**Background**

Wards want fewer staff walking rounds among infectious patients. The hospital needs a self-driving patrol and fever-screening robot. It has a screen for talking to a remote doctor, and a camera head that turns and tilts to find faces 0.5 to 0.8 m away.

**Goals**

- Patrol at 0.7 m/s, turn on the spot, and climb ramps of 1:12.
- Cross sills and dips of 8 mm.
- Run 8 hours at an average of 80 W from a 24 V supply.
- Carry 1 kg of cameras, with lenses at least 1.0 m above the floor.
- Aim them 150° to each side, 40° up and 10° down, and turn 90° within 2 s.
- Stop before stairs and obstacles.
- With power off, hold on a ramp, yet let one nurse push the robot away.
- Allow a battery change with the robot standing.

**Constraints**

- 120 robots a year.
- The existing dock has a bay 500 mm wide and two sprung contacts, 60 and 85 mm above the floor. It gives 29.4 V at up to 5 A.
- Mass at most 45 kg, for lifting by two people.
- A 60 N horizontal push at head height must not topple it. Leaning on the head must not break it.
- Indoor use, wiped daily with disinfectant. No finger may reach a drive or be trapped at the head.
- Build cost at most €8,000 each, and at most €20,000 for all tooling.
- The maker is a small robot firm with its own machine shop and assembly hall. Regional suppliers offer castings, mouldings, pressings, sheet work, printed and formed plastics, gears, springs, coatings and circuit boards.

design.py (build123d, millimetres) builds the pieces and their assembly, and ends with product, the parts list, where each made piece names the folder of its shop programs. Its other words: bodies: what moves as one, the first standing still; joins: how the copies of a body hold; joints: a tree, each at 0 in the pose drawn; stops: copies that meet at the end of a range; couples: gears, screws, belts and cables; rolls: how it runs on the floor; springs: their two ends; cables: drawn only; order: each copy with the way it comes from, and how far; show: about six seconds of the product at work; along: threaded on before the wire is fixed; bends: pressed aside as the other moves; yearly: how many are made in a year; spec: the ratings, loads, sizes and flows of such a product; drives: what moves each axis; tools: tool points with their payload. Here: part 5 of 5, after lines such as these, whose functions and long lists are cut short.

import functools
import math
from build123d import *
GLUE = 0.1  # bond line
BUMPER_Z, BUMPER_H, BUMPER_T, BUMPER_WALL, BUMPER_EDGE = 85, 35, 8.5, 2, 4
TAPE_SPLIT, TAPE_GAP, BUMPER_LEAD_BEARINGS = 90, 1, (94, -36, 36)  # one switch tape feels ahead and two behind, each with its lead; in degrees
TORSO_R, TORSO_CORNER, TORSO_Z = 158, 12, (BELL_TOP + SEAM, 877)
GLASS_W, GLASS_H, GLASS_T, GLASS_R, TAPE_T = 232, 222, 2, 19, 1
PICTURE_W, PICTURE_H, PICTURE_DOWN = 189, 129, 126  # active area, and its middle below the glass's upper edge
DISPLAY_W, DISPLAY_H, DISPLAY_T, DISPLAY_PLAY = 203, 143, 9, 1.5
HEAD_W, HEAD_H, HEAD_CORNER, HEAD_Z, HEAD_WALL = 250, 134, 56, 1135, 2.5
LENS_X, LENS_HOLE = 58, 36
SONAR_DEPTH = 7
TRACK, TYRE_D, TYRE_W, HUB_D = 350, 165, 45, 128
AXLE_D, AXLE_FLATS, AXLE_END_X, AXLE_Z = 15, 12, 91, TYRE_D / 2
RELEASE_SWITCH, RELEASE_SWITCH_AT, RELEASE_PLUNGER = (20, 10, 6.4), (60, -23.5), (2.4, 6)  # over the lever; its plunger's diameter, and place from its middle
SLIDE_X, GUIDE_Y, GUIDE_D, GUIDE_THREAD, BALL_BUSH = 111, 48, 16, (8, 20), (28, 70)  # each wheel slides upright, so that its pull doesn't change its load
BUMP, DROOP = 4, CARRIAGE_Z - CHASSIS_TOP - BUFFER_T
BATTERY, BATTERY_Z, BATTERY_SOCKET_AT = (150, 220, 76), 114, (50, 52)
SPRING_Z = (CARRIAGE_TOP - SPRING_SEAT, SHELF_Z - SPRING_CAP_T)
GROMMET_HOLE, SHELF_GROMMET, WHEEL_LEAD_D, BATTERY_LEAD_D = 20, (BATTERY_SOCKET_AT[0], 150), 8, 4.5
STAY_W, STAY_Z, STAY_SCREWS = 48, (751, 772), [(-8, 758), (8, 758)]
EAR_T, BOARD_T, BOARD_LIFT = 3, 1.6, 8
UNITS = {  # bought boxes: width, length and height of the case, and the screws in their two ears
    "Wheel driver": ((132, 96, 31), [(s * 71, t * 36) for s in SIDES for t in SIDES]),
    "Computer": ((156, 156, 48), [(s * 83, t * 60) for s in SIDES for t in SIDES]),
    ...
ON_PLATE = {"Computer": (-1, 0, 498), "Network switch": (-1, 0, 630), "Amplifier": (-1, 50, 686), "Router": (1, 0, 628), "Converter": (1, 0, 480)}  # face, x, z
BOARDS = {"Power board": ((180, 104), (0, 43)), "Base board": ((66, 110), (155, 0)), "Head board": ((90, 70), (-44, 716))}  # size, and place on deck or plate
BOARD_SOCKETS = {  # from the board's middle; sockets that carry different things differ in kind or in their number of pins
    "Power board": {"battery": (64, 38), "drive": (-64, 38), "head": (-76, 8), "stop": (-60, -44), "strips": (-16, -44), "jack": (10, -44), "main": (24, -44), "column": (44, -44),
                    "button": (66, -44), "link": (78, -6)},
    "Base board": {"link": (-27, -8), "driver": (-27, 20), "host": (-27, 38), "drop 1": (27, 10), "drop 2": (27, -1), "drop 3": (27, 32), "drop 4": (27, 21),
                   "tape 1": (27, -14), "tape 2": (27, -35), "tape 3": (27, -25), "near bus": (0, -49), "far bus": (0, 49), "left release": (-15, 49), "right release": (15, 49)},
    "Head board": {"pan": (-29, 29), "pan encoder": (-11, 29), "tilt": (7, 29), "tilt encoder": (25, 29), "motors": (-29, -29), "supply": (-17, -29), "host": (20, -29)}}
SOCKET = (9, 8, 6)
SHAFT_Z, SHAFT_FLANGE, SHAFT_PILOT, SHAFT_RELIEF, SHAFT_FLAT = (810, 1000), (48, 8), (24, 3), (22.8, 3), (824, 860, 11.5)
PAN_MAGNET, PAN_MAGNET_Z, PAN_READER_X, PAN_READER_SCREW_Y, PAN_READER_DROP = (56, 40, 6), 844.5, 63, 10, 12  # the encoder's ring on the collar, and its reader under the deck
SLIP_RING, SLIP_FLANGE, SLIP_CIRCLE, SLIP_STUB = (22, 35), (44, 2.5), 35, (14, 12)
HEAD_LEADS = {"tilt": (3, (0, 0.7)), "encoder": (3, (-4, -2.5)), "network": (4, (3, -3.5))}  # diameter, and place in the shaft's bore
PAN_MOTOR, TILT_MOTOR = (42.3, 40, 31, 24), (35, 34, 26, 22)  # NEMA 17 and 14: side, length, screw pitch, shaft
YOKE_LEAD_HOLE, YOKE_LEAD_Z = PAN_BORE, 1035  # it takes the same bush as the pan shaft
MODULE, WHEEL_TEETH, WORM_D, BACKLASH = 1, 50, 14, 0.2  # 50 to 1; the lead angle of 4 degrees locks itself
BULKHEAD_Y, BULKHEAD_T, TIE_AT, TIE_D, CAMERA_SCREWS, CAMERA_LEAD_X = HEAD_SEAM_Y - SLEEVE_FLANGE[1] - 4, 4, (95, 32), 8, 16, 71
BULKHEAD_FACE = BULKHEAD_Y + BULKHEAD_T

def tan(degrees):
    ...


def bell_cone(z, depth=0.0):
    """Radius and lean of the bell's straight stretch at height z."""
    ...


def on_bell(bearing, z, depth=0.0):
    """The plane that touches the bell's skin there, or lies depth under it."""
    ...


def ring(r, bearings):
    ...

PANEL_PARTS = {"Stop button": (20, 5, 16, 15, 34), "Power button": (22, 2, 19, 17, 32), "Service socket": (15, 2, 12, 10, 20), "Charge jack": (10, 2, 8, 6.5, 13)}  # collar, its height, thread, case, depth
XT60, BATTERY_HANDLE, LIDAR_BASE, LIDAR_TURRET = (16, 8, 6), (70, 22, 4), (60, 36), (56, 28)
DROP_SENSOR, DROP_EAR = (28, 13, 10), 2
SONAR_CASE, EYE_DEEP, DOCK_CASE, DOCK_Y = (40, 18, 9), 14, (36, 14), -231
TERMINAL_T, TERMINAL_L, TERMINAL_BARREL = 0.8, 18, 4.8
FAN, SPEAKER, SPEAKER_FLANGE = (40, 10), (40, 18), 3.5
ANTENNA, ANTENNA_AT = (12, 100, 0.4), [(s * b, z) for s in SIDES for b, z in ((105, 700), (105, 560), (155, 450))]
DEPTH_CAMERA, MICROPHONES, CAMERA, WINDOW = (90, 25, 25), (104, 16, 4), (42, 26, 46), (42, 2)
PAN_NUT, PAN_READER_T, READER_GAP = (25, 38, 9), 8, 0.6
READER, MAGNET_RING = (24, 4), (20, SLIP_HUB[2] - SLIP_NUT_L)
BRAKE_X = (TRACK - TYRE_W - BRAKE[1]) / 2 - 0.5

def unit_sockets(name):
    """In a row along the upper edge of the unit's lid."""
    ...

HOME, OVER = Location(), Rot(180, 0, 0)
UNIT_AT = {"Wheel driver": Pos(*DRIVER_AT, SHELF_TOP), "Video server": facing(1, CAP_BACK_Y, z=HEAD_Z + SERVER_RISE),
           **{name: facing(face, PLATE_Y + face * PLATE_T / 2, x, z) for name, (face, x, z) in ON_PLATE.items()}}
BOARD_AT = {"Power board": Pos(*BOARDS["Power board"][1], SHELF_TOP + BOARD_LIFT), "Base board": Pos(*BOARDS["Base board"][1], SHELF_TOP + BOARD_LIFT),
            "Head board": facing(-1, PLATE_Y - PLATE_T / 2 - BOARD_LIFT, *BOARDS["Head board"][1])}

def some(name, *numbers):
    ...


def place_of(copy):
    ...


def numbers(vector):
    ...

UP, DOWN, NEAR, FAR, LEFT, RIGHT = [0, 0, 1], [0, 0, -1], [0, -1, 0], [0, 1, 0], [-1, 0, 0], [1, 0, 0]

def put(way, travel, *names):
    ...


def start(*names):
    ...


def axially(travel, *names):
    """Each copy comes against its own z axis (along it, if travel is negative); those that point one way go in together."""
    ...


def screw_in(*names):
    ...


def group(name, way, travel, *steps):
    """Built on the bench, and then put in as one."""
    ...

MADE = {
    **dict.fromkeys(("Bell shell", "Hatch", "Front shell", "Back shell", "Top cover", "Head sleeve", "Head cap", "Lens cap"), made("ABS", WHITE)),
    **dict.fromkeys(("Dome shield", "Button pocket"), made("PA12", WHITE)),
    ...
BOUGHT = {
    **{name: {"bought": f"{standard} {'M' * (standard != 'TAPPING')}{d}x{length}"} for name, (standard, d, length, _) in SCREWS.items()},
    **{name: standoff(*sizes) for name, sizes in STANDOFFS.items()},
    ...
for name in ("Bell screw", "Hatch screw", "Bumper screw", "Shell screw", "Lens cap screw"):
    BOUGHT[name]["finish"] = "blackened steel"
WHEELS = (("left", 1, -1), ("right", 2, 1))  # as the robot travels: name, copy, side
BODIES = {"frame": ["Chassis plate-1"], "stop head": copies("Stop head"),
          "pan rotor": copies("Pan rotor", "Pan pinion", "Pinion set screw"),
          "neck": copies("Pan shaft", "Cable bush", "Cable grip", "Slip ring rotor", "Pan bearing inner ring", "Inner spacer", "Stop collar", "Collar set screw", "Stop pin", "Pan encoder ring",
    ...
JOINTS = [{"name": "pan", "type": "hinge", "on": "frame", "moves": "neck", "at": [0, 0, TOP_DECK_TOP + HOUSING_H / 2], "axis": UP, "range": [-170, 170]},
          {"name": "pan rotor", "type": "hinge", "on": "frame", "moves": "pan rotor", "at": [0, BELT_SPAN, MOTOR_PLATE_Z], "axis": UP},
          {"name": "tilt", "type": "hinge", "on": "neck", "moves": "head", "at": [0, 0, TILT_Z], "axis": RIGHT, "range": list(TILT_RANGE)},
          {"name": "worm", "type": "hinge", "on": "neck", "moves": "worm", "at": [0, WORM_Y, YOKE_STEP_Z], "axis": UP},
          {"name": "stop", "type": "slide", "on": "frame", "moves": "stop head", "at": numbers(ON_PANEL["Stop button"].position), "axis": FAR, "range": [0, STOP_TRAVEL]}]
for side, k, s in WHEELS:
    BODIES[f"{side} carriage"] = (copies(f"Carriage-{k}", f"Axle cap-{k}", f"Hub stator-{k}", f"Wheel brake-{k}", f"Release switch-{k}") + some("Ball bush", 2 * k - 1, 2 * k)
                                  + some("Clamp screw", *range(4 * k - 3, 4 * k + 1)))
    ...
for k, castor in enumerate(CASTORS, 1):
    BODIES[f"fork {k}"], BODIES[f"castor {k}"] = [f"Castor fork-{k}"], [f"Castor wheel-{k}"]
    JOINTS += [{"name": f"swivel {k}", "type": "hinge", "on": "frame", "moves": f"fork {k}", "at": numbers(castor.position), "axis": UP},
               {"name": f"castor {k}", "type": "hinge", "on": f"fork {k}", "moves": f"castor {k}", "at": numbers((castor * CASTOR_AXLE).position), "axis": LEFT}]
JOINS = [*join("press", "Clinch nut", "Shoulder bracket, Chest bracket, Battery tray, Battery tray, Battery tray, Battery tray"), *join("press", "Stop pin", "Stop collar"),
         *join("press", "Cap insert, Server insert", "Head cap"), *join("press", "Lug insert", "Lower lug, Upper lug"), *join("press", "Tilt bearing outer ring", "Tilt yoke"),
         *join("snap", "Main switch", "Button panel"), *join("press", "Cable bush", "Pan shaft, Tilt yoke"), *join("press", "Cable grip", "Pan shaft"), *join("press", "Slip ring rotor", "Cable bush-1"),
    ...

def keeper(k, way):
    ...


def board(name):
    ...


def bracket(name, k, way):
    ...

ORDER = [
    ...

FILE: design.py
    *group("top deck", UP, 100,
           start("Pan housing"), put(DOWN, 65, "Pan bearing outer ring-2", "Pan bearing inner ring-2"), put(DOWN, 60, "Bearing spacer", "Inner spacer"),
           put(DOWN, 15, "Pan bearing outer ring-1", "Pan bearing inner ring-1"), put(DOWN, 20, "Top deck"), screw_in("Housing screw"), put(DOWN, 15, "Motor post", "Reader standoff"),
           group("stop", DOWN, 15, start("Stop post"), put(UP, 25, "Stop buffer")), axially(10, "Stop post nut")),
    *bracket("Chest bracket-1", 5, UP), *bracket("Chest bracket-2", 6, UP), *axially(5, "Shim"), *axially(22, *some("Post screw", 5, 6, 7, 8)),
    *group("cover", UP, 70, start("Top cover"), put(DOWN, 15, "Cover boss", "Microphone array")), *screw_in("Cover screw"),
    *put(UP, 60, "Neck cover"), *screw_in("Neck screw"),
    *group("spindle", UP, 250, start("Pan shaft"), put(UP, 15, "Tilt yoke"), screw_in("Yoke screw"),
           *[axially(12, f"Tilt bearing outer ring-{k}", f"Tilt bearing inner ring-{k}") for k in (1, 2)],
           put(UP, 45, "Encoder reader"), screw_in("Encoder screw"),
           group("slip hub", UP, 45, start("Slip hub"), put(LEFT, 25, "Worm wheel"), put(LEFT, 15, "Slip nut"), put(LEFT, 8, "Encoder ring")),
           put(RIGHT, 95, "Tilt shaft"), screw_in("Tilt set screw-1"),
           group("worm drive", FAR, 45, start("Motor shelf"), put(DOWN, 35, "Tilt motor", "Tilt rotor"), screw_in("Tilt motor screw"), put(UP, 25, "Worm")),
           screw_in("Shelf screw"), put(UP, 25, "Worm bridge"), put(UP, 15, "Worm bearing outer ring", "Worm bearing inner ring"), screw_in("Bridge screw"),
           put(UP, 10, "Worm nut"), put(UP, 10, "Bearing retainer"), screw_in("Retainer screw", "Worm set screw")),  # the set screw last, so that the motor takes no thrust
    *group("collar", DOWN, 62, start("Stop collar"), put(RIGHT, 15, "Stop pin"), put(DOWN, 10, "Pan encoder ring")), *screw_in("Collar set screw"),
    *put(DOWN, 37, "Pan pulley"), *put(DOWN, 13, "Pan nut"), *screw_in("Pulley set screw"),
    *group("pan motor", FAR, 90, start("Motor plate"), put(DOWN, 35, "Pan motor", "Pan rotor"), screw_in("Pan motor screw"), put(UP, 25, "Pan pinion"), screw_in("Pinion set screw")),
    {"put": ["Pan belt-1"], "in_place": "wound"},  # it is endless, and is slipped over both pulleys while the motor plate is slid inward
    *screw_in("Motor plate screw"), *put(RIGHT, 15, "Pan encoder reader"), *screw_in("Reader screw"),
    # The slip ring's leads are drawn through the stay and up the bare bore by a cord, one plug after another; the slit bushes and the grip go round them only then
    {"put": ["Cable bush-1"], "path": [[0, 0, -12], [0, -60, 0]]}, *put(DOWN, 55, "Slip ring", "Slip ring rotor"), *screw_in("Slip ring screw"),
    {"put": ["Cable grip-1"], "path": [[0, 0, 20], [0, -34, 0], [0, 0, 45], [0, -70, 0]]}, {"put": ["Cable bush-2"], "path": [[12, 0, 0], [0, 0, 35], [60, 0, 0]]},
    *axially(30, *ON_PLATE), *screw_in("Unit screw"), *board("Head board"),
    *group("depth camera", FAR, 20, start("Camera bracket"), axially(20, "Depth camera"), axially(11, *some("Camera bracket screw", 1, 2))),
    *axially(11, *some("Camera bracket screw", 3, 4)),
    *axially(35, "Tilt spacer"), *put(UP, 70, "Dome shield"), *axially(60, "Dome screw"),
    *group("stop rod", RIGHT, 115, start("Stop rod"), put(RIGHT, 85, "Stop sleeve")),
    *put(LEFT, 15, "Head cheek-1"), *put(RIGHT, 15, "Head cheek-2"), *screw_in("Stop rod screw", "Tilt set screw-2", "Tilt set screw-3"),
    *group("cameras", FAR, 60, start("Head bulkhead"), put(FAR, 20, "Colour camera", "Thermal camera", "Lens standoff"), screw_in("Camera screw")),
    *axially(18, *some("Bulkhead screw", 1, 2, 3, 4)),
    *group("head cap", NEAR, 220, start("Head cap"), put(FAR, 12, "Cap insert", "Server insert", "Throat brush"), put(FAR, 12, "Video server"), screw_in("Server screw", "Tie stud"),
           put(FAR, 15, "Tie rod")),
    *axially(18, *some("Bulkhead screw", 5, 6, 7, 8)),  # the head's leads are plugged in now, while it is open all round
    *group("sleeve", FAR, 295, start("Head sleeve"), axially(-8, "Vent strip"), put(FAR, 10, "Sleeve ring")), *screw_in("Sleeve screw"),
    *group("lens cap", FAR, 60, start("Lens cap"), put(NEAR, 60, "Glass window", "Germanium window")), *screw_in("Lens cap screw"),
    *put(FAR, 350, "Battery"), *keeper(2, FAR),
    *group("hatch", FAR, 60, start("Hatch"), axially(20, "Low sonar bezel-3"), axially(-15, "Sonar-7")), *screw_in("Hatch screw"),
    *axially(12, "Shell standoff"),
    *group("back", FAR, 220, start("Back shell"), axially(-5, "Flank grille"), axially(15, "Fan", "Speaker"), screw_in("Fan screw", "Speaker screw"), axially(10, "Antenna", "Depth pane")),
    *axially(14, *some("Shell screw", *range(1, 7))),
    *group("front", NEAR, 220, start("Front shell"), axially(10, "Screen tape"), axially(25, "Screen glass", "Display")),
    *axially(14, *some("Shell screw", *range(7, 13)))]


def plug(name, label, aside=0.0):
    """Where a lead leaves a socket, along z."""
    if name in BOARDS:
        x, y = BOARD_SOCKETS[name][label]
        return BOARD_AT[name] * Pos(x + aside, y, BOARD_T + (16 if label in ("battery", "drive") else 7))
    x, y = unit_sockets(name)[label]
    return UNIT_AT[name] * Pos(x + aside, y, UNITS[name][0][2] + SOCKET[2])


def lead_from(copy, at, way=DOWN):
    """The same on any copy; at and way are in its own coordinates."""
    return place_of(copy).location * Plane(at, z_dir=way).location


def cable(d, colour, first, *way):
    """It leaves its ends straight, and turns at the corners between them on a radius of 3.5 d. A body's name among the corners carries those that follow."""
    body, way = (first, way) if isinstance(first, str) else ("frame", (first, *way))
    ends = [Plane(way[0]), Plane(way[-1])]
    corners = []
    for item in (ends[0].origin, ends[0].offset(3.6 * d).origin, *way[1:-1], ends[1].offset(3.6 * d).origin, ends[1].origin):
        if isinstance(item, str):
            body = item
        else:
            corners.append((body, Vector(item)))
    corners = [corners[0], *[b for a, b, c in zip(corners, corners[1:], corners[2:]) if a[0] != b[0] or b[0] != c[0] or (b[1] - a[1]).get_angle(c[1] - b[1]) > 1], corners[-1]]
    through = [(*corners[0], ends[0].z_dir)]
    for (_, a), (body, b), (_, c) in zip(corners, corners[1:], corners[2:]):
        before, after = (b - a).normalized(), (c - b).normalized()
        back = 3.5 * d * tan(before.get_angle(after) / 2)
        through += [(body, b - before * back, before), (body, b + after * back, after)] if back > 1 else [(body, b, before)]
    through.append((*corners[-1], -ends[1].z_dir))
    through = [p for k, p in enumerate(through) if k in (0, len(through) - 1) or min((p[1] - through[n][1]).length for n in (k - 1, -1)) > 2]
    return {"d": d, "finish": colour + " rubber", "through": [[body, numbers(at), numbers(direction)] for body, at, direction in through]}


def sonar_plug(k, side):
    return lead_from(f"Sonar-{k}", (side * 12, 0, -SONAR_DEPTH - SONAR_CASE[2]))


def eye_plug(k, side):
    return lead_from(f"Infrared eye-{k}", (side * 1.5, 0, -EYE_DEEP))


def panel_plug(name):
    return lead_from(name + "-1", (0, 0, -PANEL_PARTS[name][4]))


def to_slip_ring(lead):
    x, y = HEAD_LEADS[lead][1]
    return (x, y, STAY_Z[0] - 10), lead_from("Slip ring-1", (x, y, -SLIP_FLANGE[1]))


def from_slip_ring(lead):
    """Up the pan shaft, with which it turns."""
    x, y = HEAD_LEADS[lead][1]
    return "neck", lead_from("Slip ring rotor-1", (x, y, SLIP_RING[1] + SLIP_STUB[1]), UP), (x, y, SHAFT_Z[1] - 10)


def drop_plug(k, side):
    return lead_from(f"Drop sensor-{k}", (side * DROP_SENSOR[0] / 2, 0, 7), (side, 0, 0))


def tape_lead(k):
    return on_bell(BUMPER_LEAD_BEARINGS[k - 1], BUMPER_Z, -GLUE).location * OVER


def from_release(side, k, s):
    """Up through the brake's well, and in a bow over the tyre, which gives with the slide."""
    y, top = RELEASE_SWITCH_AT[0] - RELEASE_PLUNGER[1], RELEASE_SWITCH_AT[1] + RELEASE_SWITCH[1] / 2
    return f"{side} carriage", lead_from(f"Release switch-{k}", (y, top, 0), FAR), (s * BRAKE_X, y, 160), "frame", (s * 195, 72, 180)


def motor_plug(copy, motor):
    return lead_from(copy, ((motor[0] + SOCKET[2]) / 2, 0, 5 - motor[1]), RIGHT)


def antenna_lead(k, label):
    (bearing, z), socket = ANTENNA_AT[k - 1], plug("Router", label).position
    side, z = math.copysign(1, bearing), z + 45
    way = [(*at, z) for at in ring(TORSO_R - 9, (side * 120, side * 134))] if abs(bearing) < 120 else [(socket.X + side * 12, 132, 560)]
    return cable(1.4, "grey", lead_from(f"Antenna-{k}", (0, -45, ANTENNA[2]), UP), *way,
                 (socket.X, 152, socket.Z), (socket.X, 152, 550), (socket.X, 138, 550), (socket.X, 123, socket.Z - 30), plug("Router", label))


# Electrics. The battery, drive and strip leads are single cores; every other cable holds both poles. The leads to the hatch and the torso shells hang in loops of 170 mm
#   or more, so that they are plugged in with the piece held off. Plugs, and the ties that hold the runs to posts and decks, are left out
# 24 V, 30 A: battery, with its own fuse, by 4 mm2 cores to the power board's fuse F1.
#   Drive, 24 V, 21 A peak: relays K1 and K2 in series, by 4 mm2 cores to the wheel driver, and by a 3 A fuse and the "head" lead to the pan and tilt choppers.
#     Each contact of the stop button feeds one relay's coil, so that either cuts all four drives.
#     The switches of the two brake releases lie in series and work a gate on the base board: with a lever down, or a lead off, the relays stay open.
#     22 ohms charge the drivers' capacitors before the relays close; the base board reads the voltage behind each relay, and will not start on a welded one.
#     Each hub motor's lead holds its three phases, Hall sensors, encoder and brake. The driver holds the brakes open; without the drive rail they close.
#   Charging, 29.4 V: 5 A from the strips or 3 A from the jack, each through an ideal diode (0.1 W), then a shunt and a 7.5 A fuse. The strips are never live, and it charges when switched off.
#     The base board reads the strips, the jack and the current, and does not drive with a plug in the jack.
#   Logic, 24 V, 4 A: a 5 A fuse, the main switch and a transistor, to the converter, and on from its terminals to the head board. The power button turns the transistor on;
#     the base board holds it, and lets go once the computer has shut down, at the next press or on a flat battery.
# 12 V, 4.5 A: converter, to computer, router, network switch and fan. The switch feeds the video server through its Ethernet lead, and the server feeds both cameras.
# 5 V, 1.5 A: power board, to the power button's lamp and the base board, which reads three switch tapes, two release switches, four drop sensors, and, on an RS-485 line that runs to both sides, seven
#   sonars, two infrared eyes and the dock sensor; it commands the wheel driver over CAN.
#   Ahead, braking at 1.5 m/s2 after 50 ms takes 255 mm from 0.8 m/s, within the drop sensors' 295; it backs up at 0.2 m/s at most, which takes 25 mm of their 70.
#   The tapes and drop sensors of each end work that end's limit input of the wheel driver through a gate: both wheels stop at full torque, and will only turn away from it.
#   The bumper is the last resort: the low sonars and the depth camera slow the robot to a creep before it touches anything.
# 5 V, 3 A: the computer's USB ports, to display, lidar, depth camera, microphones, amplifier (two loudspeakers) and service socket.
# Head board: a chopper for each stepper (pan 1.5 A, tilt 0.8 A) on the drive rail, and 3.3 V from the logic rail for both encoders; RS-485 to the computer.
#   The tilt motor, its encoder and the head's Ethernet pass the slip ring.
# Each RS-485 socket of the base and head boards has a TVS array between its pins and the transceiver.
CABLES = [
    *[cable(BATTERY_LEAD_D, colour, lead_from("Battery-1", (BATTERY_SOCKET_AT[0] + 3.6 * s, BATTERY[1] / 2 + XT60[2], BATTERY_SOCKET_AT[1]), FAR),
            *[(SHELF_GROMMET[0] + 3.6 * s, SHELF_GROMMET[1], z) for z in (BATTERY_Z + BATTERY_SOCKET_AT[1], 256)], (64 + 3.6 * s, 81, 256), plug("Power board", "battery", 3.6 * s))
      for s, colour in ((-1, "red"), (1, "black"))],
    *[cable(BATTERY_LEAD_D, colour, plug("Power board", "drive", 3.6 * s), (-64 + 3.6 * s, 81, 272), (-16.5 + 2.4 * s, -30, 272), plug("Wheel driver", "supply", 2.4 * s))
      for s, colour in ((1, "red"), (-1, "black"))],
    *[cable(WHEEL_LEAD_D, "black", f"{side} carriage", lead_from(f"Hub stator-{k}", (0, 0, AXLE_END_X - TRACK / 2)), "frame", (s * 62, -70, 102), (s * 62, -145, 90), (s * 62, -145, 266),
            (s * 49.5, -30, 266), plug("Wheel driver", side)) for side, k, s in WHEELS],
    cable(4, "blue", plug("Base board", "driver"), (128, 20, 282), (16.5, -30, 282), plug("Wheel driver", "bus")),
    cable(3, "yellow", *from_release(*WHEELS[0]), (-195, 72, 221), (-108, 122, 221), (112, 122, 221), (140, 85, 228), (140, 49, 228), plug("Base board", "left release")),
    cable(3, "yellow", *from_release(*WHEELS[1]), (195, 72, 221), (170, 49, 226), plug("Base board", "right release")),
    cable(6, "grey", plug("Power board", "link"), plug("Base board", "link")),
    *[cable(3, colour, lead_from(f"Ring terminal-{k}", (TERMINAL_L, 0, TERMINAL_BARREL / 2), RIGHT), (-68 - 3 * s, -202, 130), (-79 - 2 * s, -150, 243), (-16 - 2.5 * s, -1, 243),
            plug("Power board", "strips", -2.5 * s)) for k, s, colour in ((1, 1, "black"), (2, -1, "red"))],
    cable(3.5, "yellow", panel_plug("Stop button"), (-39, -150, 252), (-68, -30, 252), (-60, -1, 252), plug("Power board", "stop")),
    cable(3.5, "red", panel_plug("Charge jack"), (0, -160, 250), (10, -1, 250), plug("Power board", "jack")),
    cable(3.5, "red", lead_from("Main switch-1", (0, 0, -17)), (48, -150, 246), (24, -1, 246), plug("Power board", "main")),
    cable(3, "green", panel_plug("Power button"), (31, -155, 254), (66, -60, 254), (66, -1, 254), plug("Power board", "button")),
    cable(3, "black", tape_lead(1), (210, 15, 205), (200, 6, 244), (182, -14, 244), plug("Base board", "tape 1")),
    cable(3, "black", tape_lead(2), (-125, -165, 172), (-100, -139, 172), (130, -139, 172), (130, -139, 226), (182, -35, 226), plug("Base board", "tape 2")),
    cable(3, "black", tape_lead(3), (138, -150, 150), (138, -140, 240), (182, -25, 240), plug("Base board", "tape 3")),
    cable(3, "grey", drop_plug(1, -1), (-191, -113, 160), (-150, -133, 180), (150, -133, 180), (150, -133, 232), (170, -20, 232), (182, 10, 232), plug("Base board", "drop 1")),
    cable(3, "grey", drop_plug(2, 1), (191, -113, 160), (178, -104, 228), (192, -30, 228), (182, -1, 228), plug("Base board", "drop 2")),
    cable(3, "grey", drop_plug(3, 1), (-128, 162, 222), (-108, 125, 228), (115, 125, 228), (182, 32, 242), plug("Base board", "drop 3")),
    cable(3, "grey", drop_plug(4, -1), (128, 162, 222), (150, 115, 234), (192, 45, 234), (182, 21, 234), plug("Base board", "drop 4")),
    cable(3.5, "grey", plug("Base board", "near bus"), (155, -49, 262), (124, -96, 282), sonar_plug(3, 1)),
    *[cable(3.5, "grey", *ends) for k in (2, 1) for ends in ((sonar_plug(k + 1, -1), eye_plug(k, 1)), (eye_plug(k, -1), sonar_plug(k, 1)))],
    cable(3.5, "grey", sonar_plug(1, -1), (-116, -125, 270), (-95, -175, 190), (-60, -192, 121), lead_from("Dock sensor-1", (0, 0, -DOCK_CASE[1]))),
    cable(3.5, "grey", plug("Base board", "far bus"), (155, 49, 262), (118, 128, 285), (60, 148, 295), sonar_plug(4, -1)),
    cable(3.5, "grey", sonar_plug(4, 1), (-60, 148, 295), (-135, 125, 270), (-163, 135, 205), sonar_plug(6, 1)),
    cable(3.5, "grey", sonar_plug(6, -1), (-120, 160, 100), (-60, 195, 100), (60, 195, 100), (120, 160, 100), sonar_plug(5, 1)),
    cable(3.5, "grey", sonar_plug(5, -1), (125, 134, 148), (10, 140, 148), (10, 166, 148), (100, 164, 148), (100, 190, 148), sonar_plug(7, -1)),
    cable(3.5, "black", panel_plug("Service socket"), (-25, -145, 276), (39, 10, 310), plug("Computer", "service")),
    cable(3.5, "black", plug("Base board", "host"), (128, 38, 290), (54.6, 10, 315), plug("Computer", "base")),
    cable(3.5, "black", lead_from("Lidar-1", (LIDAR_BASE[0] / 2 + SOCKET[2], 0, LIDAR_BASE[1] / 2), RIGHT), (75, 162, 216), (72, 120, 275), (70.2, 10, 325), plug("Computer", "lidar")),
    cable(5, "red", plug("Power board", "column"), (44, -1, 296), (-6, 106, 330), (-6, 106, 385), (-6, 135, 425), plug("Converter", "input")),
    cable(3.5, "red", plug("Power board", "head"), (-76, 51, 290), (-76, 0, 335), (-76, 0, 380), (-88, 5, 620), plug("Head board", "motors")),
    cable(3.5, "red", plug("Converter", "computer"), (-70, 130, 560), (-75, 110, 592), (-75, 10.4, 592), plug("Computer", "supply")),
    cable(3.5, "red", plug("Converter", "head board"), (-30, 135, 560), (-81, 112, 595), (-81, 47, 595), plug("Head board", "supply")),
    cable(3, "red", plug("Converter", "router"), plug("Router", "supply")),
    cable(3, "red", plug("Converter", "switch"), (66, 128, 550), (75, 110, 588), (75, 36, 588), (-36, 36, 610), plug("Network switch", "supply")),
    cable(3, "red", plug("Converter", "fan"), (30, 135, 560), (82, 112, 592), (82, 50, 592), (105, 20, 592), (105, 20, 440), (105, -15, 440),
          (105, -15, 560), (135, -32, 560), lead_from("Fan-1", (0, -FAN[0] / 2, FAN[1] / 2), NEAR)),
    cable(4, "blue", plug("Router", "network"), (76, 125, 596), (76, 30, 596), (-12, 30, 620), plug("Network switch", "router")),
    cable(4, "blue", plug("Computer", "network"), (-39, 8, 605), plug("Network switch", "computer")),
    cable(3.5, "black", plug("Computer", "head board"), (-54.6, 10, 640), plug("Head board", "host")),
    cable(4, "black", plug("Computer", "display"), (-23.4, 0, 640), (-23.4, -32, 640), (-23.4, -32, 520), (0, -66, 520), (0, -66, 700),
          lead_from("Display-1", (0, -PICTURE_DOWN, -GLASS_T - DISPLAY_T - SOCKET[2]))),
    cable(3.5, "black", plug("Computer", "sound"), (23.4, 10, 650), plug("Amplifier", "input")),
    cable(3.5, "black", plug("Computer", "depth"), (-7.8, 10, 680), (60, 20, 765), (60, 125, 765), lead_from("Depth camera-1", (-DEPTH_CAMERA[0] / 2, 0, DEPTH_CAMERA[2] / 2), LEFT)),
    cable(3, "black", plug("Computer", "microphones"), (7.8, 12, 670), (78, 20, 792), (60, 131, 800), (0, 131, 850), lead_from("Microphone array-1", (0, -MICROPHONES[1] / 2, MICROPHONES[2] / 2), NEAR)),
    *[cable(3.5, "grey", plug("Amplifier", side), (s * 75, -12, 702), (s * 75, -12, 630), (s * 105, -12, 630), (s * 105, 0, 775),
            lead_from(f"Speaker-{k}", (0, 0, SPEAKER[1]), UP)) for side, k, s in WHEELS],
    *[antenna_lead(k, label) for k, label in enumerate("645132", 1)],
    cable(3.5, "black", plug("Head board", "pan"), (-75, 48, 798), (42, 48, 798), (42, 66, 786), motor_plug("Pan motor-1", PAN_MOTOR)),
    cable(3, "grey", plug("Head board", "pan encoder"), (-56, 40, 786), (79, 0, 800), lead_from("Pan encoder reader-1", (PAN_READER_X + 5, 0, -PAN_READER_T / 2), RIGHT)),
    cable(HEAD_LEADS["tilt"][0], "black", plug("Head board", "tilt"), (-37, 30, 745), *to_slip_ring("tilt")),
    cable(HEAD_LEADS["encoder"][0], "grey", plug("Head board", "tilt encoder"), (-16, 30, 735), *to_slip_ring("encoder")),
    cable(HEAD_LEADS["network"][0], "blue", plug("Network switch", "head"), (44, -4, 680), *to_slip_ring("network")),
    cable(HEAD_LEADS["tilt"][0], "black", *from_slip_ring("tilt"), motor_plug("Tilt motor-1", TILT_MOTOR)),
    cable(HEAD_LEADS["encoder"][0], "grey", *from_slip_ring("encoder"), (*HEAD_LEADS["encoder"][1], 1025), lead_from("Encoder reader-1", (0, -READER[0] / 2 - 8, READER[1] / 2), NEAR)),
    cable(HEAD_LEADS["network"][0], "blue", *from_slip_ring("network"), (*HEAD_LEADS["network"][1], YOKE_LEAD_Z), (40, -3.5, YOKE_LEAD_Z), (40, -12, 1075), (40, -12, 1095), (40, -27, 1121),
          (82, -27, 1121), "head", (84, -28, 1090), (84, -60, 1090), (75, -62, 1150), (25, -63, 1160), plug("Video server", "network")),
    *[cable(3.5, "black", "head", plug("Video server", label), (s * 46, -30, 1172), (s * CAMERA_LEAD_X, 20, 1160), (s * CAMERA_LEAD_X, 60, HEAD_Z),
            lead_from(f"{label.title()} camera-1", (s * (LENS_X - CAMERA_LEAD_X), 0, 0))) for label, s in (("colour", -1), ("thermal", 1))]]

product = {
    "name": "Hospital patrol and screening robot",
    "yearly": 120,
    "pieces": {**{name: {"folder": name.lower().replace(" ", "_"), **piece} for name, piece in MADE.items()}, **BOUGHT},
    "bodies": BODIES,
    "joins": JOINS,
    "joints": JOINTS,
    "stops": [{"joint": f"{side} slide", "at": at, "between": pair} for side, k, _ in WHEELS
              for at, pair in ((-DROOP, [f"Carriage-{k}", f"Buffer ring-{2 * k}"]), (BUMP, [f"Ball bush-{2 * k}", f"Bump tube-{2 * k}"]))],
    "bends": [["Throat brush-1", "Neck cover-1"]],
    "couples": [{"follows": "pan rotor", "drive": "pan", "between": ["Pan pinion-1", "Pan pulley-1"], "belt": "Pan belt-1"},
                {"follows": "worm", "drive": "tilt", "ratio": -WHEEL_TEETH, "between": ["Worm-1", "Worm wheel-1"]}],
    "springs": [{"copy": f"Wheel spring-{k}", "from": [f"{side} carriage", [s * SLIDE_X, 0, SPRING_Z[0]]], "to": ["frame", [s * SLIDE_X, 0, SPRING_Z[1]]]} for side, k, s in WHEELS],
    "rolls": {"along": FAR, "wheels": [[f"{side} wheel", f"Tyre-{k}"] for side, k, _ in WHEELS] + [[f"castor {k}", f"Castor wheel-{k}"] for k in range(1, 5)]},
    "drives": [*[{"joint": f"{side} wheel", "by": [f"Hub stator-{k}", f"Hub rotor-{k}"], "rated": 4, "peak": 10, "speed": 558, "brake": True} for side, k, _ in WHEELS],
               {"joint": "pan", "by": ["Pan motor-1", "Pan rotor-1"], "rated": 1, "peak": 2, "speed": 60},  # 0.42 N m holding, 5 to 1; half of it when running
               {"joint": "tilt", "by": ["Tilt motor-1", "Tilt rotor-1"], "rated": 2.2, "peak": 3.1, "speed": 30}],  # 0.13 N m running and 0.18 holding, 50 to 1, 35 % efficient
    "tools": [{"on": "Head bulkhead-1", "at": [0, BULKHEAD_FACE, HEAD_Z], "payload_kg": 1}],
    "cables": CABLES,
    "order": ORDER,
    "show": [{"move": {"roll": 600}, "seconds": 1.5},
             {"move": {"pan": -100, "tilt": 35}, "seconds": 1.4, "light": True},
             {"move": {"pan": 100, "tilt": -10}, "seconds": 2},
             {"move": {"pan": 0, "tilt": 0, "roll": 1000}, "seconds": 1.4}],
    "spec": {"size": [round(2 * (bell_cone(BUMPER_Z)[0] + BUMPER_T)), None, HEAD_Z + HEAD_H / 2], "grams": 40000, "volts": 24, "watts": 80, "run_hours": 8}}
